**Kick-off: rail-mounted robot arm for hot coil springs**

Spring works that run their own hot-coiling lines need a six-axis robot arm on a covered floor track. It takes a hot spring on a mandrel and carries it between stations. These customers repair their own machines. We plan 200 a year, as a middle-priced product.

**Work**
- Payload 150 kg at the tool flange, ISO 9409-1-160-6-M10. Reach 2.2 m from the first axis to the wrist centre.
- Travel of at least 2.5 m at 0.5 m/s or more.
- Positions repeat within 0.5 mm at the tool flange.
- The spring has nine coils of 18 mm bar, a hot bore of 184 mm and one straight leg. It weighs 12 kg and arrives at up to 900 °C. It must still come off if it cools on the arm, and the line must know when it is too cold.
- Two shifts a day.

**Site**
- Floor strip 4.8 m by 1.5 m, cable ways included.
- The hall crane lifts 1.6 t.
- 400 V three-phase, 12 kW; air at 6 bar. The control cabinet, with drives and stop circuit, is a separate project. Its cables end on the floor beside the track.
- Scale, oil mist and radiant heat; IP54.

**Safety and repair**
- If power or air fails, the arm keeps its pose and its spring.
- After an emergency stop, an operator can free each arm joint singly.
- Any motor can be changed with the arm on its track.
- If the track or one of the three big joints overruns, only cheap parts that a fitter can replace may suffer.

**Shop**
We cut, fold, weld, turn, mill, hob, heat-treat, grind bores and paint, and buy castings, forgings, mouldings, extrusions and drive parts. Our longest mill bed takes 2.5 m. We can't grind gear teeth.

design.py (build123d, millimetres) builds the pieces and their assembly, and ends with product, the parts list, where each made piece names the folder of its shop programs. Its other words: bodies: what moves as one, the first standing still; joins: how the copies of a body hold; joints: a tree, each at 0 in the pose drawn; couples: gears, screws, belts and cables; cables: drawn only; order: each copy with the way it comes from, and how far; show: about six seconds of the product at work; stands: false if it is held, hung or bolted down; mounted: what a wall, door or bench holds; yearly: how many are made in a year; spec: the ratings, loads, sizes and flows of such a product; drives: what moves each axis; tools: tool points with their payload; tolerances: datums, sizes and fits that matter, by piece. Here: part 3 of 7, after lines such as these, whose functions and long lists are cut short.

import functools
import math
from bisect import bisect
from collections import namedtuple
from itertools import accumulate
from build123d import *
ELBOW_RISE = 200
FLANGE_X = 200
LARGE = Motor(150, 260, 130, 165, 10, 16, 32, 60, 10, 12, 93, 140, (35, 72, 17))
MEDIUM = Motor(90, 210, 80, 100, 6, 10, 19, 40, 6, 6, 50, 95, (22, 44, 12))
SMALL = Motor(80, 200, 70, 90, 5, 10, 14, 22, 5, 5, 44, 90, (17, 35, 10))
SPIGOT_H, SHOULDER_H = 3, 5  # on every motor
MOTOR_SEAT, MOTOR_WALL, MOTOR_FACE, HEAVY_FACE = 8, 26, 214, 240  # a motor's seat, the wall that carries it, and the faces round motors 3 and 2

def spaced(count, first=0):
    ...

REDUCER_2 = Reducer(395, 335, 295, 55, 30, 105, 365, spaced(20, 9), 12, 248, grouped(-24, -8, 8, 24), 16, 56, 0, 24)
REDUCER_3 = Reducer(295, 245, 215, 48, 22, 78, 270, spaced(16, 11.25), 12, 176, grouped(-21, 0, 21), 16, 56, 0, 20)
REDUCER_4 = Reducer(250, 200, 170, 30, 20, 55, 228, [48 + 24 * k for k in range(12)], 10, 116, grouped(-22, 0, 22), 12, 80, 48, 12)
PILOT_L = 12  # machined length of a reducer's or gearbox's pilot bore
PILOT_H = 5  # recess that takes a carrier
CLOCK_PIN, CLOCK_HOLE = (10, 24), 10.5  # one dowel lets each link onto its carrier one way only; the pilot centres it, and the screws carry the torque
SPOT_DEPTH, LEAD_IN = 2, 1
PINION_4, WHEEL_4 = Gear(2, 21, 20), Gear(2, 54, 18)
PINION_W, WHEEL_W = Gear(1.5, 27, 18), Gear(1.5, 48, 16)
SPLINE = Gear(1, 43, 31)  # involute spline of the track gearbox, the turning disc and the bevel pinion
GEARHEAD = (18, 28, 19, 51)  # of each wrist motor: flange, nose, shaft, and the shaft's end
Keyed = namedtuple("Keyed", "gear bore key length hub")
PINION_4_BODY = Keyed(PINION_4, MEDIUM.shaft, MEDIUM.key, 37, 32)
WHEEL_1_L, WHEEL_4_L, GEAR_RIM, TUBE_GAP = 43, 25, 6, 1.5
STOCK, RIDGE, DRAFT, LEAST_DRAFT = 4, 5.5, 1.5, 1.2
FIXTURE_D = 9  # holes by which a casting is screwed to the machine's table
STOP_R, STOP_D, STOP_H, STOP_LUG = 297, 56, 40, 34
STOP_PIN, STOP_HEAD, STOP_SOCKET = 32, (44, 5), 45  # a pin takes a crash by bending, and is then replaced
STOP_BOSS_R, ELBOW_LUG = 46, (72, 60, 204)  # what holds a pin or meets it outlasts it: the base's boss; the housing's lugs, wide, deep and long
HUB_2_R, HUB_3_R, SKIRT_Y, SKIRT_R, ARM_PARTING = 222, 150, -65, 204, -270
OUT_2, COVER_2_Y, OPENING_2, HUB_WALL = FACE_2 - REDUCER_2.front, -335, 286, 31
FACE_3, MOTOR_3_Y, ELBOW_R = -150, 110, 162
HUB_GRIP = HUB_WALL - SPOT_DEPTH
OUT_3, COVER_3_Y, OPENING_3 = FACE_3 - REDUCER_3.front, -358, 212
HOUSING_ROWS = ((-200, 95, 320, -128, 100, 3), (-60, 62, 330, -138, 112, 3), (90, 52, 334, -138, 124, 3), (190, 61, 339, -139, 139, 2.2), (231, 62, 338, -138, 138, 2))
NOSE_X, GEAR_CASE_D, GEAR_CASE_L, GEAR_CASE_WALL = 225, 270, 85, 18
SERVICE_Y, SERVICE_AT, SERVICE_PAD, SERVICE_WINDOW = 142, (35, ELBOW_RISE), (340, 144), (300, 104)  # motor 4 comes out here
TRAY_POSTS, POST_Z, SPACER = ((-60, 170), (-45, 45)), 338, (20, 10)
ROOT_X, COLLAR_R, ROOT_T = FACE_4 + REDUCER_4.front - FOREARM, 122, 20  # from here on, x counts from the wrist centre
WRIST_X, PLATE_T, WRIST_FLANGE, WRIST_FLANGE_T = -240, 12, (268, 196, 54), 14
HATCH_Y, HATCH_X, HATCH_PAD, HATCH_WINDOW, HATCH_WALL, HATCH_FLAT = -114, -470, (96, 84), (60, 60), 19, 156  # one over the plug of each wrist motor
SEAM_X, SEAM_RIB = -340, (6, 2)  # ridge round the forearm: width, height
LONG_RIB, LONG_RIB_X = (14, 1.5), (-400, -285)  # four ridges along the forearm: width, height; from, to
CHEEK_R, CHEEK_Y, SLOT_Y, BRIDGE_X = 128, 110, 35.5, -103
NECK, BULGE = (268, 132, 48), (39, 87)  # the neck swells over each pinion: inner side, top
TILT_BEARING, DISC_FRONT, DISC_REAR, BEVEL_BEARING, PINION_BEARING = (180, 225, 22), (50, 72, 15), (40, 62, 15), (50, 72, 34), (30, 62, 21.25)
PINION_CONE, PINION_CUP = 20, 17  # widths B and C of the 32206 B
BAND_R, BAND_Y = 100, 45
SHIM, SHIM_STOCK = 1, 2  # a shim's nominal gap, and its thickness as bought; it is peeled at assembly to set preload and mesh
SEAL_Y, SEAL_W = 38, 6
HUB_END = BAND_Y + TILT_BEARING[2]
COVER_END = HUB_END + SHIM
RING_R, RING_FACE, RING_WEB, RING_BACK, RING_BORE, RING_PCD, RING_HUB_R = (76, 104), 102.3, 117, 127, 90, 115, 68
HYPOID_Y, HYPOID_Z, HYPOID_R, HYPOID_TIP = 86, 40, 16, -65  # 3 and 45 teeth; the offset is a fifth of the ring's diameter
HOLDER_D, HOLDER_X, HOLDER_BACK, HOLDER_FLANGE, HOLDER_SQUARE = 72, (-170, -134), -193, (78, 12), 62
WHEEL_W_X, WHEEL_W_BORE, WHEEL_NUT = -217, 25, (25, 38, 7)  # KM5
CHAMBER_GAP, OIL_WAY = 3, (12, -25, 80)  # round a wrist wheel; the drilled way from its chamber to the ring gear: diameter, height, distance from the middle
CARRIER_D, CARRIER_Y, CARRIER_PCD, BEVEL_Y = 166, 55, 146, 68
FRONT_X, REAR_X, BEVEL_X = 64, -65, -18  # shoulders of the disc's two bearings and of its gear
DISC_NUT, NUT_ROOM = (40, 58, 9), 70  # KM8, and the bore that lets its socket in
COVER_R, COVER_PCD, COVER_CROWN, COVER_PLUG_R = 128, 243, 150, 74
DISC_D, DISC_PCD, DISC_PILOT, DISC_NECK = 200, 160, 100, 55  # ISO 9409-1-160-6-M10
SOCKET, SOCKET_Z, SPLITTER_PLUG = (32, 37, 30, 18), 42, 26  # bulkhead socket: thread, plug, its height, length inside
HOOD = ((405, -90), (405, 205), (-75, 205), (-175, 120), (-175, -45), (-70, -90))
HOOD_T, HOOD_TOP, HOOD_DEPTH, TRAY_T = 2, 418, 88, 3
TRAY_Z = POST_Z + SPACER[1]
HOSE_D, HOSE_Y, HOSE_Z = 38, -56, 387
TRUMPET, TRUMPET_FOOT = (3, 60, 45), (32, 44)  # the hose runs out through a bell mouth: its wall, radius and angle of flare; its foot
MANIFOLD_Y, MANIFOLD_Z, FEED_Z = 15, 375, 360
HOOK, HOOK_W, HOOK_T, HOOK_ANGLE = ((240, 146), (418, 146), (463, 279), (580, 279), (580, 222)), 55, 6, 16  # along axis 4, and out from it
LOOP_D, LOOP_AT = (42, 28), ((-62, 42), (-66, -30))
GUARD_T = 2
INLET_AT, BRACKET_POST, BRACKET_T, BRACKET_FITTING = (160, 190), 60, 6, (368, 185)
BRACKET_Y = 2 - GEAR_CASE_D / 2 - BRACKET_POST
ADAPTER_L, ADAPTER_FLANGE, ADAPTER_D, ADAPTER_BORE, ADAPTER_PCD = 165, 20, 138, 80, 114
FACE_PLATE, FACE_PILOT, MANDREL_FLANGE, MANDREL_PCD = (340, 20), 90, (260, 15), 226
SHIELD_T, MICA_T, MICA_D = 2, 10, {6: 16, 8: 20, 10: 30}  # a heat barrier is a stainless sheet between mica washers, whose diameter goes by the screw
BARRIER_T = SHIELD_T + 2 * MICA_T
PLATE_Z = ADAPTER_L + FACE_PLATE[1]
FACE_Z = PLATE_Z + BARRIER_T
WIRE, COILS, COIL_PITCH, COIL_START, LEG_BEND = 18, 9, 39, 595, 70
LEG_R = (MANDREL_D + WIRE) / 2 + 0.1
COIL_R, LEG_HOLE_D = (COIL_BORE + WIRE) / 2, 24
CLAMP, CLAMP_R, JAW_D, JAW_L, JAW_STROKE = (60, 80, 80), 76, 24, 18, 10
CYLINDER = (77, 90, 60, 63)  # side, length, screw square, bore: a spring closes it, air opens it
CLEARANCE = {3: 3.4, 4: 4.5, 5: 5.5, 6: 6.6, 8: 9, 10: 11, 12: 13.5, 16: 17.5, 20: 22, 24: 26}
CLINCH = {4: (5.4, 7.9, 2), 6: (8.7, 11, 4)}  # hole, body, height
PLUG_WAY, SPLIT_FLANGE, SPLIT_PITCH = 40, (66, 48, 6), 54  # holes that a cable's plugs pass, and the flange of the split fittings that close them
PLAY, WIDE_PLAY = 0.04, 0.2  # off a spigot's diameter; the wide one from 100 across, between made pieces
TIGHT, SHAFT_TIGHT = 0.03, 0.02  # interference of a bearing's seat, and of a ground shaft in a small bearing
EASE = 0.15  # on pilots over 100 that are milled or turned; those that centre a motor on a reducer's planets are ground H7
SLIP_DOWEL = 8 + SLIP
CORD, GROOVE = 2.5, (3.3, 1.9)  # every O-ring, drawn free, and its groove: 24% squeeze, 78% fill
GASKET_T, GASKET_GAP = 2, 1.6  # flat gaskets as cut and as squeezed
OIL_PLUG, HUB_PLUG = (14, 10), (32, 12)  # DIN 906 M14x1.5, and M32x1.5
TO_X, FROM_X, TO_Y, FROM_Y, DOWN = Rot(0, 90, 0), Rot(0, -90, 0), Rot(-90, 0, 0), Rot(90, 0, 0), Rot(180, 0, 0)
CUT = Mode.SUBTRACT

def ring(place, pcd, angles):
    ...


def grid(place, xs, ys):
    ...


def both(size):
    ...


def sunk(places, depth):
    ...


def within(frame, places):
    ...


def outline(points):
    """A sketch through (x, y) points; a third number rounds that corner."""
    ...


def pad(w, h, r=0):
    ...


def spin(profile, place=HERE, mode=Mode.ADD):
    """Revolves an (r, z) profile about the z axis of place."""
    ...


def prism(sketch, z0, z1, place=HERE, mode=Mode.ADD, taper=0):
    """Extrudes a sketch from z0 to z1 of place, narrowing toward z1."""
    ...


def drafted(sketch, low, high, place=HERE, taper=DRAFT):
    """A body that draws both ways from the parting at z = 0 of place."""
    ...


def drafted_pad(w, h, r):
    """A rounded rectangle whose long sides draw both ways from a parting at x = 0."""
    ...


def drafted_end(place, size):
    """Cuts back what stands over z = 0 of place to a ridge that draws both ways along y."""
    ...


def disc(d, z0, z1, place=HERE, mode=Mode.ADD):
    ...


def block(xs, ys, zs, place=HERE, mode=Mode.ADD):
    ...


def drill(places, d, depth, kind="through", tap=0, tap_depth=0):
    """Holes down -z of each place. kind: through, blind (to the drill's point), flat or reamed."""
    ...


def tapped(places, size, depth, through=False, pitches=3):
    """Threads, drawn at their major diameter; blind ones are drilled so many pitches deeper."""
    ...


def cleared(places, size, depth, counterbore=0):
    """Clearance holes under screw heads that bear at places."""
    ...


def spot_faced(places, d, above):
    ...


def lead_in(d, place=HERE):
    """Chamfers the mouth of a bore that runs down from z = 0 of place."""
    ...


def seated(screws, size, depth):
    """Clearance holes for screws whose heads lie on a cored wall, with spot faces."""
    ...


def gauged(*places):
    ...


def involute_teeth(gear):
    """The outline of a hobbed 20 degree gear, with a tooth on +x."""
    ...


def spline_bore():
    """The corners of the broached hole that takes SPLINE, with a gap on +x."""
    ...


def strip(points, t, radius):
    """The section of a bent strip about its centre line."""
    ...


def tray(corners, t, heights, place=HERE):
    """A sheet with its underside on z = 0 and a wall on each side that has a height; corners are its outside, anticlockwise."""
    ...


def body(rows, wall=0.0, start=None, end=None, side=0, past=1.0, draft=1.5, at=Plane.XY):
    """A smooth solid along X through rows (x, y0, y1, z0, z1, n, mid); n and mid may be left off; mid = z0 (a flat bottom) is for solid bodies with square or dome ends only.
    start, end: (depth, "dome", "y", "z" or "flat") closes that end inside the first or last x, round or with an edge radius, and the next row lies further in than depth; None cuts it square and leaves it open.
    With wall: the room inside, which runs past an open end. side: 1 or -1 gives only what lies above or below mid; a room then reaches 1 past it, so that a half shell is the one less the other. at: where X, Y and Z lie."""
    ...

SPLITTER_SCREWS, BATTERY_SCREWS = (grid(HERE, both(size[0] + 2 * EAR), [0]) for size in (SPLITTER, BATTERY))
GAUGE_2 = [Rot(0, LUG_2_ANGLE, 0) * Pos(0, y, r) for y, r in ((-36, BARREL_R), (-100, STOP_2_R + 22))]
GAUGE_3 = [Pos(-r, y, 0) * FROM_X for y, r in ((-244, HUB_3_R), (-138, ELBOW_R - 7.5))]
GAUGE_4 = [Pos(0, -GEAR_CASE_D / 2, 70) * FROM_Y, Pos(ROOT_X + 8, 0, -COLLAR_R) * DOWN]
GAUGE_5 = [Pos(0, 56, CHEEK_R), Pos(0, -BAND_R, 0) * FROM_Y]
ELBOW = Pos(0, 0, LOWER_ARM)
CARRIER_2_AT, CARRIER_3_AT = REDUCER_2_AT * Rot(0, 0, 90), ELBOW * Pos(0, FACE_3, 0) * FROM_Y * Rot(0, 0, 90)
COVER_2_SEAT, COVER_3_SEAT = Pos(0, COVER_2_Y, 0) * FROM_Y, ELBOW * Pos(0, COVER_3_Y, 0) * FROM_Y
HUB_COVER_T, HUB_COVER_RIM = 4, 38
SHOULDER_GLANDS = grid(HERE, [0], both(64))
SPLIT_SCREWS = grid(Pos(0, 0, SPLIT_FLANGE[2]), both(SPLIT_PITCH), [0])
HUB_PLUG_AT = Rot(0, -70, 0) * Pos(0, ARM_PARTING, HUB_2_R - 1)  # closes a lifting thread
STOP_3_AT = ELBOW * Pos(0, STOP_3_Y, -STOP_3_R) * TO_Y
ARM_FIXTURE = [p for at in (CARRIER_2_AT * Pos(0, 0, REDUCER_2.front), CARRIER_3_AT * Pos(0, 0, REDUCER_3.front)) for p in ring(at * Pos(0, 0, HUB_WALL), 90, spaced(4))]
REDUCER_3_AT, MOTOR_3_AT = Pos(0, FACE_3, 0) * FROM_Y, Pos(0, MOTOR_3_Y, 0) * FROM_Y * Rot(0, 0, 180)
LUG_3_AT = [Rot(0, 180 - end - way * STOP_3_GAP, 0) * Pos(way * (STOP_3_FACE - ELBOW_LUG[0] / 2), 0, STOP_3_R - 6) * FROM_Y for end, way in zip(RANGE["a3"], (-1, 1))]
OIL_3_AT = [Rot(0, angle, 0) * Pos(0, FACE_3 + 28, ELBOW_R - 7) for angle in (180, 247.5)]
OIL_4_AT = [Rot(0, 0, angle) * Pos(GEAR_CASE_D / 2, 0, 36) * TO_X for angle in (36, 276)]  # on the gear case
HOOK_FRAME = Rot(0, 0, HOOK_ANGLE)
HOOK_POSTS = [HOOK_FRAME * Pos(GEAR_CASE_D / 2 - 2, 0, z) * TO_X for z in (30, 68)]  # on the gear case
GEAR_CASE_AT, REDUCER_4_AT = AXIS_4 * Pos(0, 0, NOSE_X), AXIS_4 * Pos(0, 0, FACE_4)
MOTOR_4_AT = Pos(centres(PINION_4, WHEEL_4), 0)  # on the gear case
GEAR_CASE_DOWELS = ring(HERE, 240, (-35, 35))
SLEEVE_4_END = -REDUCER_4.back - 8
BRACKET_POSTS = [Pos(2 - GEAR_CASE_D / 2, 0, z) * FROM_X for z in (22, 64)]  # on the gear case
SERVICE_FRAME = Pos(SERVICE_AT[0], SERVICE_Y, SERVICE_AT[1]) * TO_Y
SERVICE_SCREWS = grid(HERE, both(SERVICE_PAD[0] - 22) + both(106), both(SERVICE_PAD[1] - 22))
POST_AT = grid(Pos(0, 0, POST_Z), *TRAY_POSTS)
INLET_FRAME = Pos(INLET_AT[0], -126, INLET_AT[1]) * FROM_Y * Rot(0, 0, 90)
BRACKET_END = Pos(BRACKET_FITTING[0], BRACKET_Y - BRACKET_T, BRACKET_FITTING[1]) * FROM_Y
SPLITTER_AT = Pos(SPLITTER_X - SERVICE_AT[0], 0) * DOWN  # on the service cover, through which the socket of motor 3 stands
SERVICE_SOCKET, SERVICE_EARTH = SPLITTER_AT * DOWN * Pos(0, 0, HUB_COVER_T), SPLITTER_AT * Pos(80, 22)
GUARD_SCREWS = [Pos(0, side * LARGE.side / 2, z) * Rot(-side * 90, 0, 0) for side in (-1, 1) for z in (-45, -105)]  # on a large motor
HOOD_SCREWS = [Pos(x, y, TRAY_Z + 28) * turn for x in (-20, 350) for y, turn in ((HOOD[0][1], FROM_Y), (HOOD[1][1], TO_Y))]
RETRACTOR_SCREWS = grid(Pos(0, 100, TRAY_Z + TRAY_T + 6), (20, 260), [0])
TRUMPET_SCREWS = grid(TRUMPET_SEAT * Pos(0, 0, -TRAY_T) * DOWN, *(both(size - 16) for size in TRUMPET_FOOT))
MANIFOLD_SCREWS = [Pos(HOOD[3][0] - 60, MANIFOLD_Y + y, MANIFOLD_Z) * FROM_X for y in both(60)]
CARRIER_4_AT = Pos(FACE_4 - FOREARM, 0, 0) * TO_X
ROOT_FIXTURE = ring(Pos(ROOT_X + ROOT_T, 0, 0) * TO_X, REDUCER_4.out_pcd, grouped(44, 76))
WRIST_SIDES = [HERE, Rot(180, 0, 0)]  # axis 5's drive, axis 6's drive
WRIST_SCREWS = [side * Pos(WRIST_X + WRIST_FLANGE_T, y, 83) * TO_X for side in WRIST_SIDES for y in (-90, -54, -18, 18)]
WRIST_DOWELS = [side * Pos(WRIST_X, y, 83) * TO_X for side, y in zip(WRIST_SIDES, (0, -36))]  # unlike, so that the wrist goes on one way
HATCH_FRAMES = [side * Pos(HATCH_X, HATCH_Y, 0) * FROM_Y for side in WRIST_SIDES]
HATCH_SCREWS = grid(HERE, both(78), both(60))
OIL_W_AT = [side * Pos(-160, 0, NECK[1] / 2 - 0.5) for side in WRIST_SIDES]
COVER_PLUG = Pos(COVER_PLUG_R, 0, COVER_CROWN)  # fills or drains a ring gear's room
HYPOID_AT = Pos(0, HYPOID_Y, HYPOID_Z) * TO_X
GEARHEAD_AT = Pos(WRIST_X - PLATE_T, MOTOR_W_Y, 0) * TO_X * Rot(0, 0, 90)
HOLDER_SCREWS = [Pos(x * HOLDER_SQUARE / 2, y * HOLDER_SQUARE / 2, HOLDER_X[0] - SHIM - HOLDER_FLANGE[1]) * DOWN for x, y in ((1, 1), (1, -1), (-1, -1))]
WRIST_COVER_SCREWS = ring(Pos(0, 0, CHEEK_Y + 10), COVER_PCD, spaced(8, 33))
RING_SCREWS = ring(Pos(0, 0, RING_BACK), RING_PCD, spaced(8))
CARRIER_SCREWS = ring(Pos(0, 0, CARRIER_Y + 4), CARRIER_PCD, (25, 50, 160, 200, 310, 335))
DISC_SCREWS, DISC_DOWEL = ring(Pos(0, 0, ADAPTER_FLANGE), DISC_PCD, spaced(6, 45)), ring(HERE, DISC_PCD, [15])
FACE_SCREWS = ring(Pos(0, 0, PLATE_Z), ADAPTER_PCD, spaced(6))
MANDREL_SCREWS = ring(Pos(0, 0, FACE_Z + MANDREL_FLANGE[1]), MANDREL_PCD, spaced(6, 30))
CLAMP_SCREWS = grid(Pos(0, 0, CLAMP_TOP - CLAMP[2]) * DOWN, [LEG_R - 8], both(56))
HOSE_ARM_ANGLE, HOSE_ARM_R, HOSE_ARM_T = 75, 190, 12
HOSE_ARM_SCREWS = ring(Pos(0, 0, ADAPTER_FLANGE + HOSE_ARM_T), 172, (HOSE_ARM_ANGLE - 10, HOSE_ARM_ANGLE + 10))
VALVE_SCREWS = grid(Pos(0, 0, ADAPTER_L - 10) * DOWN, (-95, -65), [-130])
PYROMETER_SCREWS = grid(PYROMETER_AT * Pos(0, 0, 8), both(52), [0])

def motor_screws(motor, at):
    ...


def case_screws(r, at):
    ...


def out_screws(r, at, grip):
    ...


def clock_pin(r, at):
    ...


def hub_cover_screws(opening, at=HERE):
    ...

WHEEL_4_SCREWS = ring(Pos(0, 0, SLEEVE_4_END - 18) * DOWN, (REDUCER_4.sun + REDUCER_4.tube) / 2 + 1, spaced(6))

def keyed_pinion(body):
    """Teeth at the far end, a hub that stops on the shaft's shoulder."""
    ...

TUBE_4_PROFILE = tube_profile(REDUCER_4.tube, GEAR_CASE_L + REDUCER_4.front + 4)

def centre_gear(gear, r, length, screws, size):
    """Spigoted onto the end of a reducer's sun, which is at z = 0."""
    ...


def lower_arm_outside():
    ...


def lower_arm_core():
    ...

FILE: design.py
HUBS = ((REDUCER_2, CARRIER_2_AT, REDUCER_2.pilot + 12, OPENING_2, COVER_2_SEAT), (REDUCER_3, CARRIER_3_AT, 2 * HUB_3_R + 4, OPENING_3, COVER_3_SEAT))


def make_lower_arm():
    with BuildPart() as part:
        add(lower_arm_outside())
        add(lower_arm_core(), mode=CUT)
        for r, at, land, opening, cover in HUBS:
            disc(land, r.front - PILOT_H - 10, r.front - PILOT_H, at, CUT)
            disc(r.carrier + EASE, r.front - PILOT_H, r.front, at, CUT)
            disc(opening + 80, 0, 10, cover, CUT)
            lead_in(r.carrier + EASE, at * Pos(0, 0, r.front - PILOT_H) * DOWN)
            seated(out_screws(r, at, HUB_GRIP), r.out_screw, HUB_GRIP)
            drill([p * DOWN for p in clock_pin(r, at)], CLOCK_HOLE, HUB_WALL)
            tapped(sunk(hub_cover_screws(opening, cover), HUB_COVER_T), 6, 11)
        drill(ARM_FIXTURE, FIXTURE_D, HUB_WALL)
        spot_faced([STOP_3_AT], STOP_D + 2, 6)
        drill([STOP_3_AT], STOP_PIN, STOP_SOCKET + 1, "flat")
        tapped(sunk([HUB_PLUG_AT], -2), HUB_PLUG[0], 19, through=True)
        gauged(GAUGE_2[1], ELBOW * GAUGE_3[0])
    return part.part


def gasket(outside, opening, screws):
    with BuildPart() as part:
        prism(outside, 0, GASKET_T)
        prism(opening, 0, GASKET_T, mode=CUT)
        cleared([Pos(p.position.X, p.position.Y, GASKET_T) for p in screws], 6, GASKET_T)
    return part.part


def make_shoulder_gasket():
    return gasket(Circle(OPENING_2 / 2 + HUB_COVER_RIM / 2), Circle(OPENING_2 / 2), hub_cover_screws(OPENING_2))


def make_elbow_gasket():
    return gasket(Circle(OPENING_3 / 2 + HUB_COVER_RIM / 2), Circle(OPENING_3 / 2), hub_cover_screws(OPENING_3))


def trunk_entry(at, depth):
    """The arm trunk goes through with its plugs on."""
    drill([at], PLUG_WAY, depth)
    tapped(within(at, sunk(SPLIT_SCREWS, SPLIT_FLANGE[2])), 5, depth, through=True)


def make_shoulder_cover():
    with BuildPart() as part:
        disc(OPENING_2 + HUB_COVER_RIM, 0, HUB_COVER_T)
        cleared(hub_cover_screws(OPENING_2), 6, HUB_COVER_T)
        trunk, process = sunk(SHOULDER_GLANDS, -HUB_COVER_T)
        trunk_entry(trunk, HUB_COVER_T)
        tapped([process], 32, HUB_COVER_T, through=True)
    return part.part


def make_elbow_cover():
    with BuildPart() as part:
        disc(OPENING_3 + HUB_COVER_RIM, 0, HUB_COVER_T)
        cleared(hub_cover_screws(OPENING_3), 6, HUB_COVER_T)
        tapped([Pos(*LOOP_AT[0], HUB_COVER_T)], 32, HUB_COVER_T, through=True)
        trunk_entry(Pos(*LOOP_AT[1], HUB_COVER_T), HUB_COVER_T)
    return part.part


# ---------------------------------------------------------------- arm housing
ALONG_HOUSING = Plane((0, 0, 0), x_dir=(1, 0, 0), z_dir=(0, -1, 0))


@functools.cache
def housing_outside():
    rows = [(*r, 0) for r in HOUSING_ROWS]
    with BuildPart() as outside:
        add(body(rows, start=(60, "dome"), at=ALONG_HOUSING))
        drafted_end(Pos(NOSE_X + RIDGE, 0, ELBOW_RISE) * TO_X, 300)
        spin([(0, FACE_3 - STOCK), (ELBOW_R - 8, FACE_3 - STOCK), (ELBOW_R - 6, -90, 30), (ELBOW_R + 2, 0), (112, MOTOR_3_Y - 20, 30), (109, MOTOR_3_Y + STOCK), (0, MOTOR_3_Y + STOCK)], TO_Y)
        prism(pad(*SERVICE_PAD, 20), STOCK, -80, SERVICE_FRAME, taper=-DRAFT)
        for x in TRAY_POSTS[0]:
            drafted(pad(40, 50, 6), -68, 68, Pos(x, 0, POST_Z + 4 - 25) * FROM_Y)
        wide, deep, long = ELBOW_LUG
        for at in LUG_3_AT:
            drafted(pad(wide, deep, 16), -16, long, at, LEAST_DRAFT)
            drafted(pad(wide - 6, deep), -10, -FACE_3 - STOCK, at * Pos(0, -deep / 3), LEAST_DRAFT)
    return outside.part


@functools.cache
def housing_core():
    rows = [(*r, 0) for r in HOUSING_ROWS]
    with BuildPart() as core:
        add(body(rows, 11, start=(60, "dome"), at=ALONG_HOUSING))
        block((NOSE_X - 38, NOSE_X + 50), both(400), (0, 400), mode=CUT)
        spin([(0, -200), (REDUCER_3.pilot / 2 + 12, -200), (REDUCER_3.pilot / 2 + 12, -76), (96, -40), (96, 76), (MOTOR_FACE / 2 + 12, 98), (MOTOR_FACE / 2 + 12, 200), (0, 200)], TO_Y, CUT)
        for x in TRAY_POSTS[0]:
            block(both(36), both(130), (POST_Z - 28, POST_Z), Pos(x, 0), CUT)
        disc(SPLIT_FLANGE[0] + 24, -14, 20, INLET_FRAME, CUT)
        prism(pad(SERVICE_PAD[0] - 4, SERVICE_PAD[1] - 4, 18), -22, 0, SERVICE_FRAME, CUT)
        prism(pad(*SERVICE_WINDOW, 20), -50, 50, SERVICE_FRAME)
        disc(190, -60, 90, GEAR_CASE_AT)
        prism(pad(MEDIUM.side + 6, MEDIUM.side + 6, 14), -230, 90, GEAR_CASE_AT * MOTOR_4_AT)
    return core.part


@functools.cache
def elbow_core():
    pocket, bore = REDUCER_3.pilot / 2 - STOCK, LARGE.spigot / 2 - STOCK
    with BuildPart() as core:
        spin([(0, -106), (pocket + 5.5, -106), (141, -92, 12), (148, 0, 30), (103, 78, 10), (0, 78)], TO_Y)
        block(both(400), both(400), (48, 200), mode=CUT)  # stays under the floor of the motor room
        spin([(0, FACE_3 - 70), (pocket, FACE_3 - 70), (pocket, FACE_3 + PILOT_L), (pocket + 5.5, FACE_3 + PILOT_L), (pocket + 5.5, -90, 10), (82, -48, 20), (82, MOTOR_3_Y - 34, 8), (bore, MOTOR_3_Y - 28), (bore, MOTOR_3_Y + 60), (0, MOTOR_3_Y + 60)], TO_Y)
    return core.part


def pad_cores():
    """They leave the two pads of the retractor tray level, without draft."""
    with BuildPart() as cores:
        for x in TRAY_POSTS[0]:
            drafted(pad(41, 44, 3), -69, 69, Pos(x, 0, POST_Z + 18) * FROM_Y)
        block(both(600), both(200), (0, POST_Z), mode=CUT)
    return cores.solids()


MOTOR_3_BORE = 30  # runs through, so that it is ground from the side of the reducer


def make_arm_housing():
    with BuildPart() as part:
        add(housing_outside())
        add([housing_core(), elbow_core(), *pad_cores()], mode=CUT)
        disc(2 * ELBOW_R - 10, 0, 10, REDUCER_3_AT, CUT)
        disc(REDUCER_3.pilot, -PILOT_L - 1, 0, REDUCER_3_AT, CUT)
        lead_in(REDUCER_3.pilot, REDUCER_3_AT)
        disc(MOTOR_FACE + 8, -20, 0, MOTOR_3_AT, CUT)
        disc(LARGE.spigot, 0, MOTOR_3_BORE, MOTOR_3_AT, CUT)
        lead_in(LARGE.spigot, MOTOR_3_AT * DOWN)
        gauged(GAUGE_3[1])
        prism(pad(SERVICE_PAD[0] + 20, SERVICE_PAD[1] + 20), 0, 10, SERVICE_FRAME, CUT)
        disc(GEAR_CASE_D + 20, 0, 20, GEAR_CASE_AT, CUT)
        drill(within(GEAR_CASE_AT, GEAR_CASE_DOWELS), 8, 20, "reamed")
        tapped(sunk(case_screws(REDUCER_3, REDUCER_3_AT), REDUCER_3.flange), 12, 26)
        tapped(sunk(motor_screws(LARGE, MOTOR_3_AT), LARGE.flange), 10, 17)
        tapped(sunk(case_screws(REDUCER_4, REDUCER_4_AT), REDUCER_4.flange + GEAR_CASE_L), 10, 18)
        tapped(within(SERVICE_FRAME, SERVICE_SCREWS), 6, 12)
        tapped(POST_AT, 8, 16)
        tapped(sunk(OIL_3_AT, -1), OIL_PLUG[0], 34, through=True)
        spot_faced([INLET_FRAME], SPLIT_FLANGE[0] + 4, 16)
        trunk_entry(INLET_FRAME, 16)
    return part.part


def make_service_cover():
    with BuildPart() as part:
        prism(pad(*SERVICE_PAD, 16), 0, HUB_COVER_T)
        cleared(sunk(SERVICE_SCREWS, -HUB_COVER_T), 6, HUB_COVER_T)
        tapped([*within(SPLITTER_AT, SPLITTER_SCREWS), SERVICE_EARTH], 4, HUB_COVER_T, through=True)
        drill([SERVICE_SOCKET], SOCKET[0] + 0.4, HUB_COVER_T)
    return part.part


def make_service_gasket():
    return gasket(pad(*SERVICE_PAD, 16), pad(*SERVICE_WINDOW, 20), SERVICE_SCREWS)


def make_motor_guard():
    half = (LARGE.side + GUARD_T) / 2
    with BuildPart() as part:
        prism(strip([(half - 16, -half), (-half, -half), (-half, half), (half - 16, half)], GUARD_T, 6), -LARGE.flange - 2, -130)
        cleared(sunk(GUARD_SCREWS, -GUARD_T), 6, GUARD_T)
    return part.part


CASE_R, CASE_PILOT = GEAR_CASE_D / 2, (REDUCER_4.pilot + EASE) / 2
GEAR_CASE_PROFILE = [(REDUCER_4.tube / 2, 0), (CASE_R - 1, 0), (CASE_R, 1), (CASE_R, GEAR_CASE_L - 1), (CASE_R - 1, GEAR_CASE_L), (CASE_PILOT + 1, GEAR_CASE_L), (CASE_PILOT, GEAR_CASE_L - 1),
                     (CASE_PILOT, GEAR_CASE_WALL), (REDUCER_4.tube / 2, GEAR_CASE_WALL)]
GEAR_CASE_SCREWS = case_screws(REDUCER_4, Pos(0, 0, GEAR_CASE_L - REDUCER_4.flange))


def make_gear_case():
    with BuildPart() as part:
        spin(GEAR_CASE_PROFILE)
        disc(MEDIUM.spigot, 0, SPIGOT_H + 1, MOTOR_4_AT, CUT)
        drill([MOTOR_4_AT * DOWN], 48, GEAR_CASE_WALL)
        cleared(GEAR_CASE_SCREWS, 10, GEAR_CASE_L)
        tapped(sunk(motor_screws(MEDIUM, MOTOR_4_AT), MEDIUM.flange), 6, 12)
        drill([p * DOWN for p in GEAR_CASE_DOWELS], SLIP_DOWEL, 20, "reamed")
        tapped(OIL_4_AT, OIL_PLUG[0], CASE_R - CASE_PILOT + 1, through=True)
        spot_faced(BRACKET_POSTS + HOOK_POSTS, 22, 4)
        tapped(BRACKET_POSTS + HOOK_POSTS, 8, 16)
        gauged(GAUGE_4[0])
    return part.part


def make_cable_tube_4():
    with BuildPart() as part:
        spin(TUBE_4_PROFILE)
    return part.part


def make_pinion_4():
    with BuildPart() as part:
        keyed_pinion(PINION_4_BODY)
    return part.part


def make_centre_gear_4():
    with BuildPart() as part:
        centre_gear(WHEEL_4, REDUCER_4, WHEEL_4_L, within(DOWN * Pos(0, 0, -SLEEVE_4_END), WHEEL_4_SCREWS), 6)
    return part.part


def spacer_profile(length):
    return [(CLEARANCE[8] / 2, 0), (SPACER[0] / 2, 0), (SPACER[0] / 2, length), (CLEARANCE[8] / 2, length)]


def make_spacer():
    with BuildPart() as part:
        spin(spacer_profile(SPACER[1]))
    return part.part


def make_bracket_post():
    with BuildPart() as part:
        spin(spacer_profile(BRACKET_POST))
    return part.part


def make_retractor_tray():
    xs, ys = (HOOD[5][0] - 20, HOOD[0][0] - 10), (HOOD[0][1] + HOOD_T, HOOD[1][1] - HOOD_T)
    with BuildPart() as part:
        tray([(xs[0] + 30, ys[0]), (xs[1], ys[0]), (xs[1], ys[1]), (xs[0] + 30, ys[1])], TRAY_T, (42, 0, 42, 0), Pos(0, 0, TRAY_Z))
        block((xs[0], xs[0] + 30), both(130), (TRAY_Z, TRAY_Z + TRAY_T))
        cleared(sunk(POST_AT, -SPACER[1] - TRAY_T), 8, TRAY_T)
        drill(sunk(HOOD_SCREWS, HOOD_T), CLINCH[6][0], TRAY_T)
        drill(sunk(RETRACTOR_SCREWS, 6), CLINCH[6][0], TRAY_T)
        cleared(TRUMPET_SCREWS, 6, TRAY_T)
    return part.part


def make_retractor_hood():
    slot = HOSE_D + 2 * TRUMPET[0] + 4
    with BuildPart() as part:
        tray([(x, -y) for x, y in HOOD[::-1]], HOOD_T, [HOOD_DEPTH] * len(HOOD), Pos(0, 0, HOOD_TOP) * DOWN)
        prism(pad(120, slot, slot / 2 - 1), *both(20), Pos(HOOD[0][0], HOSE_Y, HOSE_Z + slot / 2 - 60) * TO_X, CUT)  # drops over the hose guide's neck
        cleared(HOOD_SCREWS, 6, HOOD_T)
        drill(sunk(MANIFOLD_SCREWS, 60), CLINCH[6][0], HOOD_T)
        drill([Pos(HOOD[3][0], MANIFOLD_Y, FEED_Z) * FROM_X], 18, HOOD_T)
    return part.part


def make_hose_bracket():
    x, z = BRACKET_FITTING
    with BuildPart() as part:
        prism(outline([(NOSE_X + 5, ELBOW_RISE - 18, 8), (x - 45, z - 38, 20), (x + 36, z - 38, 20), (x + 36, z + 38, 20), (NOSE_X + 5, ELBOW_RISE + 18, 8)]), -BRACKET_Y, BRACKET_T - BRACKET_Y, FROM_Y)
        cleared(sunk(within(GEAR_CASE_AT, BRACKET_POSTS), -BRACKET_POST - BRACKET_T), 8, BRACKET_T)
        tapped([BRACKET_END], 32, BRACKET_T, through=True)
    return part.part


def make_hose_carrier():
    """Stands still beside the forearm, and catches the dress hose when it swings to that side."""
    with BuildPart() as part:
        prism(strip([(r, x - NOSE_X) for x, r in HOOK], HOOK_T, HOOK_T), *both(HOOK_W), FROM_Y)
        cleared(within(HOOK_FRAME.inverse(), sunk(HOOK_POSTS, -SPACER[1] - HOOK_T)), 8, HOOK_T)
    return part.part


# ---------------------------------------------------------------- forearm
FOREARM_END = WRIST_X - PLATE_T


@functools.cache
def forearm_outside():
    root = ROOT_X - PILOT_H - 6
    with BuildPart() as outside:
        spin([(0, root), (COLLAR_R, root), (COLLAR_R, -405, 8), (109, -392, 10), (102, FOREARM_END - 20), (0, FOREARM_END - 20)], TO_X)
        for x, size in ((-75, (196, 192, 91)), (-22, WRIST_FLANGE), (6, WRIST_FLANGE)):
            with BuildSketch(Plane.YZ.offset(FOREARM_END + x)):
                add(drafted_pad(*size))
        loft(ruled=True)
        drafted_end(Pos(FOREARM_END + RIDGE, 0, 0) * TO_X, 280)
        drafted_end(Pos(ROOT_X - PILOT_H - RIDGE, 0, 0) * FROM_X, 280)
        block(both(HATCH_FLAT), both(2 * HATCH_PAD[1]), (0, COLLAR_R), HATCH_FRAMES, CUT)
        width, height = SEAM_RIB
        taper = 7 / (FOREARM_END + 372)
        seam = 109 - taper * (SEAM_X + 392)
        spin([(seam - 2, SEAM_X - width / 2), (seam + height, SEAM_X - 1), (seam + height, SEAM_X + 1), (seam - 2, SEAM_X + width / 2)], TO_X)
        width, height = LONG_RIB
        for turn in spaced(4, 45):
            along = TO_X * Rot(0, 0, turn) * Pos(seam, 0, SEAM_X) * Rot(0, -math.degrees(taper), 0)
            prism(outline([(-2, -width / 2), (height, -1), (height, 1), (-2, width / 2)]), *(x - SEAM_X for x in LONG_RIB_X), along)
    return outside.part


@functools.cache
def forearm_core():
    inside = ROOT_X + ROOT_T
    with BuildPart() as core:
        spin([(0, ROOT_X - 70), (30, ROOT_X - 70), (30, inside), (COLLAR_R - 10, inside, 10), (COLLAR_R - 10, -412, 8), (99, -398, 8), (93, FOREARM_END - 32, 6), (0, FOREARM_END - 32)], TO_X)
        disc(84, ROOT_X - 70, ROOT_X + 2, TO_X)
        prism(pad(156, 180, 60), FOREARM_END - 40, FOREARM_END - 28, TO_X)
        prism(pad(142, 182, 22), FOREARM_END - 40, FOREARM_END + 70, TO_X)
        for at in HATCH_FRAMES:
            prism(pad(HATCH_FLAT, HATCH_PAD[1], 14), -HATCH_WALL, 0, at, CUT)
            prism(pad(*HATCH_WINDOW, 12), -40, 40, at)
    return core.part


def make_forearm():
    with BuildPart() as part:
        add(forearm_outside())
        add(forearm_core(), mode=CUT)
        disc(2 * COLLAR_R + 10, ROOT_X - 30, ROOT_X - PILOT_H, TO_X, CUT)
        disc(REDUCER_4.carrier + EASE, ROOT_X - PILOT_H, ROOT_X, TO_X, CUT)
        disc(300, FOREARM_END, FOREARM_END + 20, TO_X, CUT)
        lead_in(REDUCER_4.carrier + EASE, Pos(ROOT_X - PILOT_H, 0, 0) * FROM_X)
        seated(out_screws(REDUCER_4, CARRIER_4_AT, ROOT_T - SPOT_DEPTH), REDUCER_4.out_screw, ROOT_T - SPOT_DEPTH)
        drill([p * DOWN for p in clock_pin(REDUCER_4, CARRIER_4_AT)], CLOCK_HOLE, ROOT_T)
        drill(ROOT_FIXTURE, FIXTURE_D, ROOT_T)
        tapped(sunk(WRIST_SCREWS, WRIST_FLANGE_T + PLATE_T), 10, 17)
        drill(sunk(WRIST_DOWELS, PLATE_T), 8, 16, "reamed")
        tapped([at * p for at in HATCH_FRAMES for p in HATCH_SCREWS], 6, 11)
        gauged(GAUGE_4[1])
    return part.part


def make_hatch_cover():
    with BuildPart() as part:
        prism(pad(*HATCH_PAD, 14), 0, HUB_COVER_T)
        cleared(sunk(HATCH_SCREWS, -HUB_COVER_T), 6, HUB_COVER_T)
    return part.part


def make_hatch_gasket():
    return gasket(pad(*HATCH_PAD, 14), pad(*HATCH_WINDOW, 12), HATCH_SCREWS)


# ---------------------------------------------------------------- wrist
def make_motor_plate():
    """Closes the wrist's oil room; its face on the fork takes anaerobic flange sealant."""
    with BuildPart() as part:
        prism(pad(WRIST_FLANGE[1], WRIST_FLANGE[0], WRIST_FLANGE[2]), FOREARM_END, WRIST_X, TO_X)
        for side in WRIST_SIDES:
            disc(SMALL.spigot, 0, PLATE_T, side * GEARHEAD_AT, CUT)
            lead_in(SMALL.spigot, side * GEARHEAD_AT * DOWN)
            tapped(sunk(motor_screws(SMALL, side * GEARHEAD_AT), SMALL.flange), 5, PLATE_T, through=True)
        cleared(sunk(WRIST_SCREWS, WRIST_FLANGE_T), 10, PLATE_T)
        drill(WRIST_DOWELS, SLIP_DOWEL, PLATE_T, "reamed through")
    return part.part


def neck_section(w, h, r):
    """It draws both ways from the parting at x = 0, and swells over the two pinions."""
    (inner, top), lean = BULGE, math.tan(math.radians(LEAST_DRAFT))
    half = [(0, w / 2), (-top, w / 2 - top * lean, r - 1), (-top, inner + 0.5, 12), (-h / 2, inner, 5), (-h / 2, h / 2 * lean - w / 2, r)]
    return outline(half + [(-x, -y, *corner) for x, y, *corner in half])


@functools.cache
def fork_outside():
    with BuildPart() as outside:
        spin([(0, -CHEEK_Y - 22), (CHEEK_R, -CHEEK_Y - 3), (CHEEK_R, CHEEK_Y + 3), (0, CHEEK_Y + 22)], TO_Y)
        for x, size in ((WRIST_X, NECK), (-140, NECK), (-80, (208, 126, 40))):
            with BuildSketch(Pos(x, 0, 0) * TO_X):
                add(neck_section(*size))
        loft(ruled=True)
        with BuildPart():
            prism(drafted_pad(WRIST_FLANGE[1], WRIST_FLANGE[0] + 0.6, WRIST_FLANGE[2]), WRIST_X - 20, WRIST_X + 40, TO_X)
            with BuildPart(mode=Mode.INTERSECT):
                drafted(pad(WRIST_FLANGE_T + 2 * RIDGE, 300), -100, 100, Pos(WRIST_X + WRIST_FLANGE_T / 2, 0, 0))
    return outside.part


@functools.cache
def fork_core():
    half = [(BAND_R + 4, SEAL_Y + STOCK), (TILT_BEARING[1] / 2 - STOCK, SEAL_Y + STOCK), (TILT_BEARING[1] / 2 - STOCK, CHEEK_Y + 65), (0, CHEEK_Y + 65)]
    with BuildPart() as core:
        spin([(r, -y) for r, y in half[::-1]] + half, TO_Y)
        block((BRIDGE_X, CHEEK_R + 30), both(2 * SLOT_Y), both(2 * CHEEK_R + 40))
    return core.part


@functools.cache
def gear_chamber_core():
    r, floor = WHEEL_W.m * (WHEEL_W.z + 2) / 2 + CHAMBER_GAP, NECK[1] / 2 - 9
    half = [(-HYPOID_Z - r, HYPOID_Y + r, r), (-HYPOID_Z - r, HYPOID_Y - r, 8), (-floor, HYPOID_Y - r, 8), (-floor, -HYPOID_Y - r, r)]
    with BuildPart() as core:
        prism(outline(half + [(-x, -y, corner) for x, y, corner in half]), WRIST_X - 70, HOLDER_X[0] - STOCK, TO_X)
        prism(pad(NECK[1] - 24, 80, 16), HOLDER_X[0] - 10, -120, TO_X)
        disc(HOLDER_D - 2 * STOCK, HOLDER_X[0] - 10, HOLDER_X[1] + 1 - STOCK, [side * HYPOID_AT for side in WRIST_SIDES])
    return core.part


def flange_cores():
    """They leave the flange flat under the screws' heads, without draft."""
    with BuildPart() as core:
        drafted(pad(44, 140, 3), -112, 112, Pos(WRIST_X + WRIST_FLANGE_T + 16, -36))
        block((WRIST_X - 30, WRIST_X + WRIST_FLANGE_T), both(300), both(300), mode=CUT)
        block((WRIST_X, 0), both(300), (-150, NECK[1] / 2), mode=CUT)
    return [side * core.part for side in WRIST_SIDES]

HOLDER_SEAT = HOLDER_FLANGE[0] + 2


def make_wrist_fork():
    with BuildPart() as part:
        add(fork_outside())
        add([fork_core(), gear_chamber_core(), *flange_cores()], mode=CUT)
        block((WRIST_X - 30, WRIST_X), both(300), both(300), mode=CUT)
        for side in WRIST_SIDES:
            seat = side * HYPOID_AT * Pos(0, 0, HOLDER_X[0])
            disc(TILT_BEARING[1] - TIGHT, SEAL_Y, CHEEK_Y, side * TO_Y, CUT)
            disc(2 * COVER_R + 4, CHEEK_Y, CHEEK_Y + 30, side * TO_Y, CUT)
            disc(TILT_BEARING[1] + 2 * GROOVE[0], CHEEK_Y - GROOVE[1], CHEEK_Y, side * TO_Y, CUT)  # takes the cover's O-ring
            lead_in(TILT_BEARING[1] - TIGHT, side * TO_Y * Pos(0, 0, CHEEK_Y - GROOVE[1]))
            disc(HOLDER_SEAT, -STOCK - 1, 0, seat, CUT)
            for turn in (0, -90):
                prism(pad(HOLDER_SEAT / 2, HOLDER_SEAT, 7), -STOCK - 1, 0, seat * Rot(0, 0, turn) * Pos(HOLDER_SEAT / 4, 0), CUT)
            disc(HOLDER_D, HOLDER_X[0], HOLDER_X[1] + 1, side * HYPOID_AT, CUT)
            lead_in(HOLDER_D, seat * DOWN)
            drill([side * HYPOID_AT * Pos(0, 0, HOLDER_X[1] + 1) * DOWN], 2 * HYPOID_R + 6, 45)
            drill([side * Pos(HOLDER_X[0] - STOCK, OIL_WAY[2], OIL_WAY[1]) * FROM_X], OIL_WAY[0], 70)
            tapped(sunk(within(side * HYPOID_AT, HOLDER_SCREWS), HOLDER_FLANGE[1] + SHIM), 8, 15)
            tapped(sunk(within(side * TO_Y, WRIST_COVER_SCREWS), 10), 6, 13)
        cleared(WRIST_SCREWS, 10, WRIST_FLANGE_T)
        drill([p * DOWN for p in WRIST_DOWELS], SLIP_DOWEL, WRIST_FLANGE_T, "reamed through")
        tapped(sunk(OIL_W_AT, -1), OIL_PLUG[0], 14, through=True)
        gauged(GAUGE_5[0])
    return part.part


COVER_SPIGOT = (TILT_BEARING[1] - TIGHT - WIDE_PLAY) / 2
COVER_CROWN_PROFILE = [(113, CHEEK_Y + 10), (112, CHEEK_Y + 18, 6), (87, COVER_CROWN, 12), (0, COVER_CROWN), (0, COVER_CROWN - 7), (84, COVER_CROWN - 7, 6), (RING_R[1] + 2.5, RING_BACK - 4, 6), (RING_R[1] + 3.5, COVER_END)]
COVER_SEAT_PROFILE = [(COVER_SPIGOT - 1, COVER_END), (COVER_SPIGOT, COVER_END + 1), (COVER_SPIGOT, CHEEK_Y), (COVER_R, CHEEK_Y), (COVER_R, CHEEK_Y + 9), (COVER_R - 1, CHEEK_Y + 10)]


def cover_notch():  # lets the hypoid pinion through, and the oil
    prism(pad(70, 2 * HYPOID_R + 8), HUB_END - STOCK, RING_FACE + 3, Pos(-COVER_SPIGOT, -HYPOID_Z), CUT, taper=2)
    prism(pad(70, OIL_WAY[0] + 6), HUB_END - STOCK, HYPOID_Y + OIL_WAY[0], Pos(-COVER_SPIGOT, -OIL_WAY[1]), CUT, taper=2)


def make_wrist_cover():
    with BuildPart() as part:
        spin(COVER_SEAT_PROFILE + COVER_CROWN_PROFILE)
        cover_notch()
        cleared(WRIST_COVER_SCREWS, 6, 10)
        tapped([COVER_PLUG], OIL_PLUG[0], 7, through=True)
    return part.part


SEAT_R = (TILT_BEARING[0] + TIGHT) / 2
TILT_PROFILE = [(0, -CARRIER_Y), (CARRIER_D / 2, -CARRIER_Y), (CARRIER_D / 2, -HUB_END), (SEAT_R - 1, -HUB_END), (SEAT_R, 1 - HUB_END), (SEAT_R, -BAND_Y), (BAND_R - 0.5, -BAND_Y), (BAND_R, 1 - BAND_Y), (BAND_R, BAND_Y - 1), (BAND_R - 0.5, BAND_Y),
                (SEAT_R, BAND_Y), (SEAT_R, HUB_END - 1), (SEAT_R - 1, HUB_END), (RING_HUB_R, HUB_END), (RING_HUB_R, RING_WEB), ((RING_BORE - PLAY) / 2, RING_WEB), ((RING_BORE - PLAY) / 2, RING_WEB + 7), (RING_BORE / 2 - 1, RING_WEB + 8), (0, RING_WEB + 8)]


@functools.cache
def tilt_core():
    half = [(-60, 52, 10), (-46, 67, 10), (20, 67, 10), (57, 30, 10)]
    with BuildPart() as core:
        prism(outline(half + [(x, -y, r) for x, y, r in half[::-1]]), -HUB_END - 70, 70)
        spin([(0, -HUB_END - 70), (90, -HUB_END - 70), (90, 21), (46, 70), (0, 70)], mode=Mode.INTERSECT)
        spin([(0, 60), (42, 60), (38, RING_WEB - 4, 10), (0, RING_WEB - 4)])
    return core.part


REAR_MOUTH, FRONT_GUIDE = FROM_X * Pos(0, 0, DISC_REAR[2] - REAR_X), (DISC_FRONT[1] + 0.3, 92)  # a wider start guides cup and seal in: diameter, floor


def make_tilt_housing():
    """z is axis 5, x the axis of the turning disc."""
    with BuildPart() as part:
        spin(TILT_PROFILE)
        add(tilt_core(), mode=CUT)
        disc(DISC_FRONT[1] - TIGHT, FRONT_X, BAND_R, TO_X, CUT)
        disc(*FRONT_GUIDE, BAND_R, TO_X, CUT)
        disc(DISC_FRONT[1] - 8, 40, FRONT_X, TO_X, CUT)
        disc(NUT_ROOM, 0, BAND_R, REAR_MOUTH, CUT)
        disc(DISC_REAR[1] - TIGHT, -BAND_R, REAR_X, TO_X, CUT)
        lead_in(DISC_REAR[1] - TIGHT, REAR_MOUTH)
        disc(DISC_REAR[1] - 7, REAR_X, -40, TO_X, CUT)
        tapped(sunk(RING_SCREWS, RING_BACK - RING_WEB), 10, 18)
        tapped(sunk(within(DOWN, CARRIER_SCREWS), 4), 8, 15)
        drill(ring(Pos(0, 0, RING_WEB + 8), 44, spaced(2)), OIL_WAY[0], 12)
        gauged(GAUGE_5[1])
    return part.part


DISC_END, DISC_THREAD, DISC_SEAT = REAR_X - DISC_REAR[2] - DISC_NUT[2], 12, (DISC_FRONT[0] + TIGHT) / 2
SPLINE_X, SPLINE_R = (REAR_X + 2, REAR_X + 2 + SPLINE.width), SPLINE.m * (SPLINE.z + 2) / 2
DISC_STEM = [(0, DISC_END), (DISC_REAR[0] / 2 - 1.5, DISC_END), (DISC_REAR[0] / 2, DISC_END + 1.5), (DISC_REAR[0] / 2, SPLINE_X[0])]
DISC_HEAD = [(24.75, BEVEL_X), (24.75, FRONT_X - 2), (DISC_SEAT, FRONT_X - 0.5),
             (DISC_SEAT, FRONT_X + DISC_FRONT[2]), (DISC_NECK / 2 - 0.5, FRONT_X + DISC_FRONT[2]), (DISC_NECK / 2, FRONT_X + DISC_FRONT[2] + 1), (DISC_NECK / 2, 166, 12), (60, 174), (DISC_D / 2, 188),
             (DISC_D / 2, FLANGE_X - 1), (DISC_D / 2 - 1, FLANGE_X), (DISC_PILOT / 2 + 1, FLANGE_X), (DISC_PILOT / 2, FLANGE_X - 1), (DISC_PILOT / 2, FLANGE_X - 8), (0, FLANGE_X - 8)]


def make_turning_disc():
    with BuildPart() as part:
        spin([*DISC_STEM, (DISC_REAR[0] / 2, BEVEL_X), *DISC_HEAD])
        prism(involute_teeth(SPLINE), *SPLINE_X)  # the hob runs out before the gear's shoulder
        tapped(sunk(within(Pos(0, 0, FLANGE_X), DISC_SCREWS), ADAPTER_FLANGE), 10, 24, through=True)
        drill(within(Pos(0, 0, FLANGE_X), DISC_DOWEL), 10, 24, "reamed through")
    return part.part


BEVEL_END, BEVEL_R = BEVEL_Y + BEVEL_BEARING[2], (BEVEL_BEARING[1] - TIGHT) / 2
CARRIER_TOP, CARRIER_STEP = BEVEL_END + 2.5, 76
CARRIER_PROFILE = [(59, CARRIER_Y), (CARRIER_D / 2 - 1, CARRIER_Y), ((CARRIER_D - WIDE_PLAY) / 2, CARRIER_Y + 1), ((CARRIER_D - WIDE_PLAY) / 2, HUB_END), (60, HUB_END), (60, CARRIER_STEP), (45, CARRIER_STEP), (45, CARRIER_TOP),
                   (33, CARRIER_TOP), (33, BEVEL_END), (BEVEL_R, BEVEL_END), (BEVEL_R, BEVEL_Y + 1), (BEVEL_R + 1, BEVEL_Y), (45, BEVEL_Y)]


def make_bevel_carrier():
    """Dished over the bevel gear."""
    with BuildPart() as part:
        spin(CARRIER_PROFILE)
        cleared(CARRIER_SCREWS, 8, 4, counterbore=HUB_END - CARRIER_Y - 4)
        drill(ring(Pos(0, 0, CARRIER_STEP), 104, spaced(4)), 8, CARRIER_STEP - CARRIER_Y)  # for the oil
    return part.part


HUB_BORE, HUB_TOP, HUB_WEB = 41.2, RING_BACK - 4, CARRIER_TOP + 1
RING_HUB_PROFILE = [(HUB_BORE / 2 + 0.8, BEVEL_END), (29, BEVEL_END), (29, HUB_WEB), (RING_HUB_R, HUB_WEB), (RING_HUB_R, RING_WEB), ((RING_BORE - PLAY) / 2, RING_WEB), ((RING_BORE - PLAY) / 2, HUB_TOP - 1), (RING_BORE / 2 - 1, HUB_TOP),
                    (HUB_BORE / 2, HUB_TOP), (HUB_BORE / 2, BEVEL_END + 0.8)]


def make_ring_hub():
    with BuildPart() as part:
        spin(RING_HUB_PROFILE)
        prism(outline(spline_bore()), BEVEL_END, HUB_TOP, mode=CUT)
        tapped(sunk(RING_SCREWS, RING_BACK - RING_WEB), 10, RING_WEB - HUB_WEB, through=True)
    return part.part


HOLDER_R, HOLDER_FACE = (PINION_BEARING[1] - TIGHT) / 2, HOLDER_X[0] - SHIM
CUP_GAP, CONE_GAP = ((HOLDER_BACK + width, HOLDER_X[1] - width) for width in (PINION_BEARING[2], PINION_CONE))


def holder_profile(flange):
    fit, back = (HOLDER_D - PLAY) / 2, HOLDER_FACE - HOLDER_FLANGE[1]
    return [(HOLDER_R + 0.5, HOLDER_BACK), (fit, HOLDER_BACK), (fit, back), (flange, back), (flange, HOLDER_FACE), (fit, HOLDER_FACE), (fit, HOLDER_X[1] - 1), (fit - 1, HOLDER_X[1]),
            (HOLDER_R + 0.5, HOLDER_X[1]), (HOLDER_R, HOLDER_X[1] - 0.5), (HOLDER_R, CUP_GAP[1]), (27, CUP_GAP[1]), (27, CUP_GAP[0]), (HOLDER_R, CUP_GAP[0]), (HOLDER_R, HOLDER_BACK + 0.5)]


def holder_flange():
    """Square, but round where it lies against the fork's wall."""
    half = HOLDER_FLANGE[0] / 2
    return outline([(half, half, 8), (-half, half, half - 1), (-half, -half, 8), (half, -half, 8)])


def make_pinion_holder():
    with BuildPart() as part:
        spin(holder_profile(HOLDER_FLANGE[0]))
        prism(holder_flange(), HOLDER_BACK, HOLDER_X[1], mode=Mode.INTERSECT)
        cleared(HOLDER_SCREWS, 8, HOLDER_FLANGE[1])
    return part.part


SLEEVE_L = CONE_GAP[1] - CONE_GAP[0] - SHIM
SLEEVE_PROFILE = [(PINION_BEARING[0] / 2 + 0.1, 0), (19, 0), (19, SLEEVE_L), (PINION_BEARING[0] / 2 + 0.1, SLEEVE_L)]


def make_cone_sleeve():
    """With its shim it sets the preload of a pinion's bearings; the nut clamps both cones solid against it."""
    with BuildPart() as part:
        spin(SLEEVE_PROFILE)
    return part.part


WHEEL_W_BODY, PINION_W_BODY = Keyed(WHEEL_W, WHEEL_W_BORE, 8, HOLDER_BACK - WHEEL_W_X, 40), Keyed(PINION_W, GEARHEAD[2], 6, GEARHEAD[3] - GEARHEAD[1], 30)


def make_wrist_wheel():
    with BuildPart() as part:
        keyed_pinion(WHEEL_W_BODY)
    return part.part


def make_wrist_pinion():
    with BuildPart() as part:
        keyed_pinion(PINION_W_BODY)
    return part.part


# ---------------------------------------------------------------- tool
ADAPTER_PROFILE = [(ADAPTER_BORE / 2, -6), (DISC_PILOT / 2 - 1, -6), ((DISC_PILOT - WIDE_PLAY / 2) / 2, -5), ((DISC_PILOT - WIDE_PLAY / 2) / 2, 0), (DISC_D / 2, 0), (DISC_D / 2, ADAPTER_FLANGE), (ADAPTER_D / 2, ADAPTER_FLANGE),
                   (ADAPTER_D / 2, ADAPTER_L), ((FACE_PILOT - PLAY) / 2, ADAPTER_L), ((FACE_PILOT - PLAY) / 2, ADAPTER_L + 5), (FACE_PILOT / 2 - 1, ADAPTER_L + 6), (ADAPTER_BORE / 2, ADAPTER_L + 6)]


def make_tool_adapter():
    with BuildPart() as part:
        spin(ADAPTER_PROFILE)
        cleared(DISC_SCREWS, 10, ADAPTER_FLANGE)
        drill([p * DOWN for p in DISC_DOWEL], 10, ADAPTER_FLANGE, "reamed through")
        tapped(sunk(FACE_SCREWS, FACE_PLATE[1]), 12, 28)
        tapped(sunk(HOSE_ARM_SCREWS, HOSE_ARM_T), 8, ADAPTER_FLANGE, through=True)
    return part.part


LEG_AT, LEG_WAY = Pos(LEG_R + (LEG_HOLE_D - WIRE) / 2, 0), LEG_HOLE_D + 8  # the hot leg touches only the clamp block
SHIELD_BORE = ADAPTER_PCD + 26


def make_face_plate():
    with BuildPart() as part:
        disc(FACE_PLATE[0], ADAPTER_L, PLATE_Z)
        disc(FACE_PILOT, ADAPTER_L, PLATE_Z, mode=CUT)
        drill([LEG_AT * Pos(0, 0, PLATE_Z)], LEG_WAY, FACE_PLATE[1])
        cleared(FACE_SCREWS, 12, FACE_PLATE[1])
        tapped(sunk(MANDREL_SCREWS, MANDREL_FLANGE[1] + BARRIER_T), 10, FACE_PLATE[1], through=True)
        tapped(sunk(CLAMP_SCREWS, CLAMP[2] + MICA_T), 8, FACE_PLATE[1], through=True)
        tapped(sunk(VALVE_SCREWS, 10) + sunk(PYROMETER_SCREWS, 8 + BARRIER_T), 6, FACE_PLATE[1], through=True)
    return part.part


def make_heat_shield():
    """Between the mandrel and the face plate, which it also shades from the coils."""
    top = FACE_Z - MICA_T
    with BuildPart() as part:
        disc(FACE_PLATE[0], top - SHIELD_T, top)
        disc(SHIELD_BORE, top - SHIELD_T, top, mode=CUT)
        drill([LEG_AT * Pos(0, 0, top)], LEG_WAY, SHIELD_T)
        cleared(sunk(MANDREL_SCREWS, MANDREL_FLANGE[1] + MICA_T), 10, SHIELD_T)
        cleared(sunk(PYROMETER_SCREWS, 8 + MICA_T), 6, SHIELD_T)
    return part.part


def make_cylinder_barrier():
    with BuildPart() as part:
        prism(pad(CYLINDER[0], CYLINDER[0], 5), 0, SHIELD_T)
        drill([Pos(0, 0, SHIELD_T)], JAW_D + 1, SHIELD_T)
        cleared(grid(Pos(0, 0, SHIELD_T), both(CYLINDER[2]), both(CYLINDER[2])), 8, SHIELD_T)
    return part.part
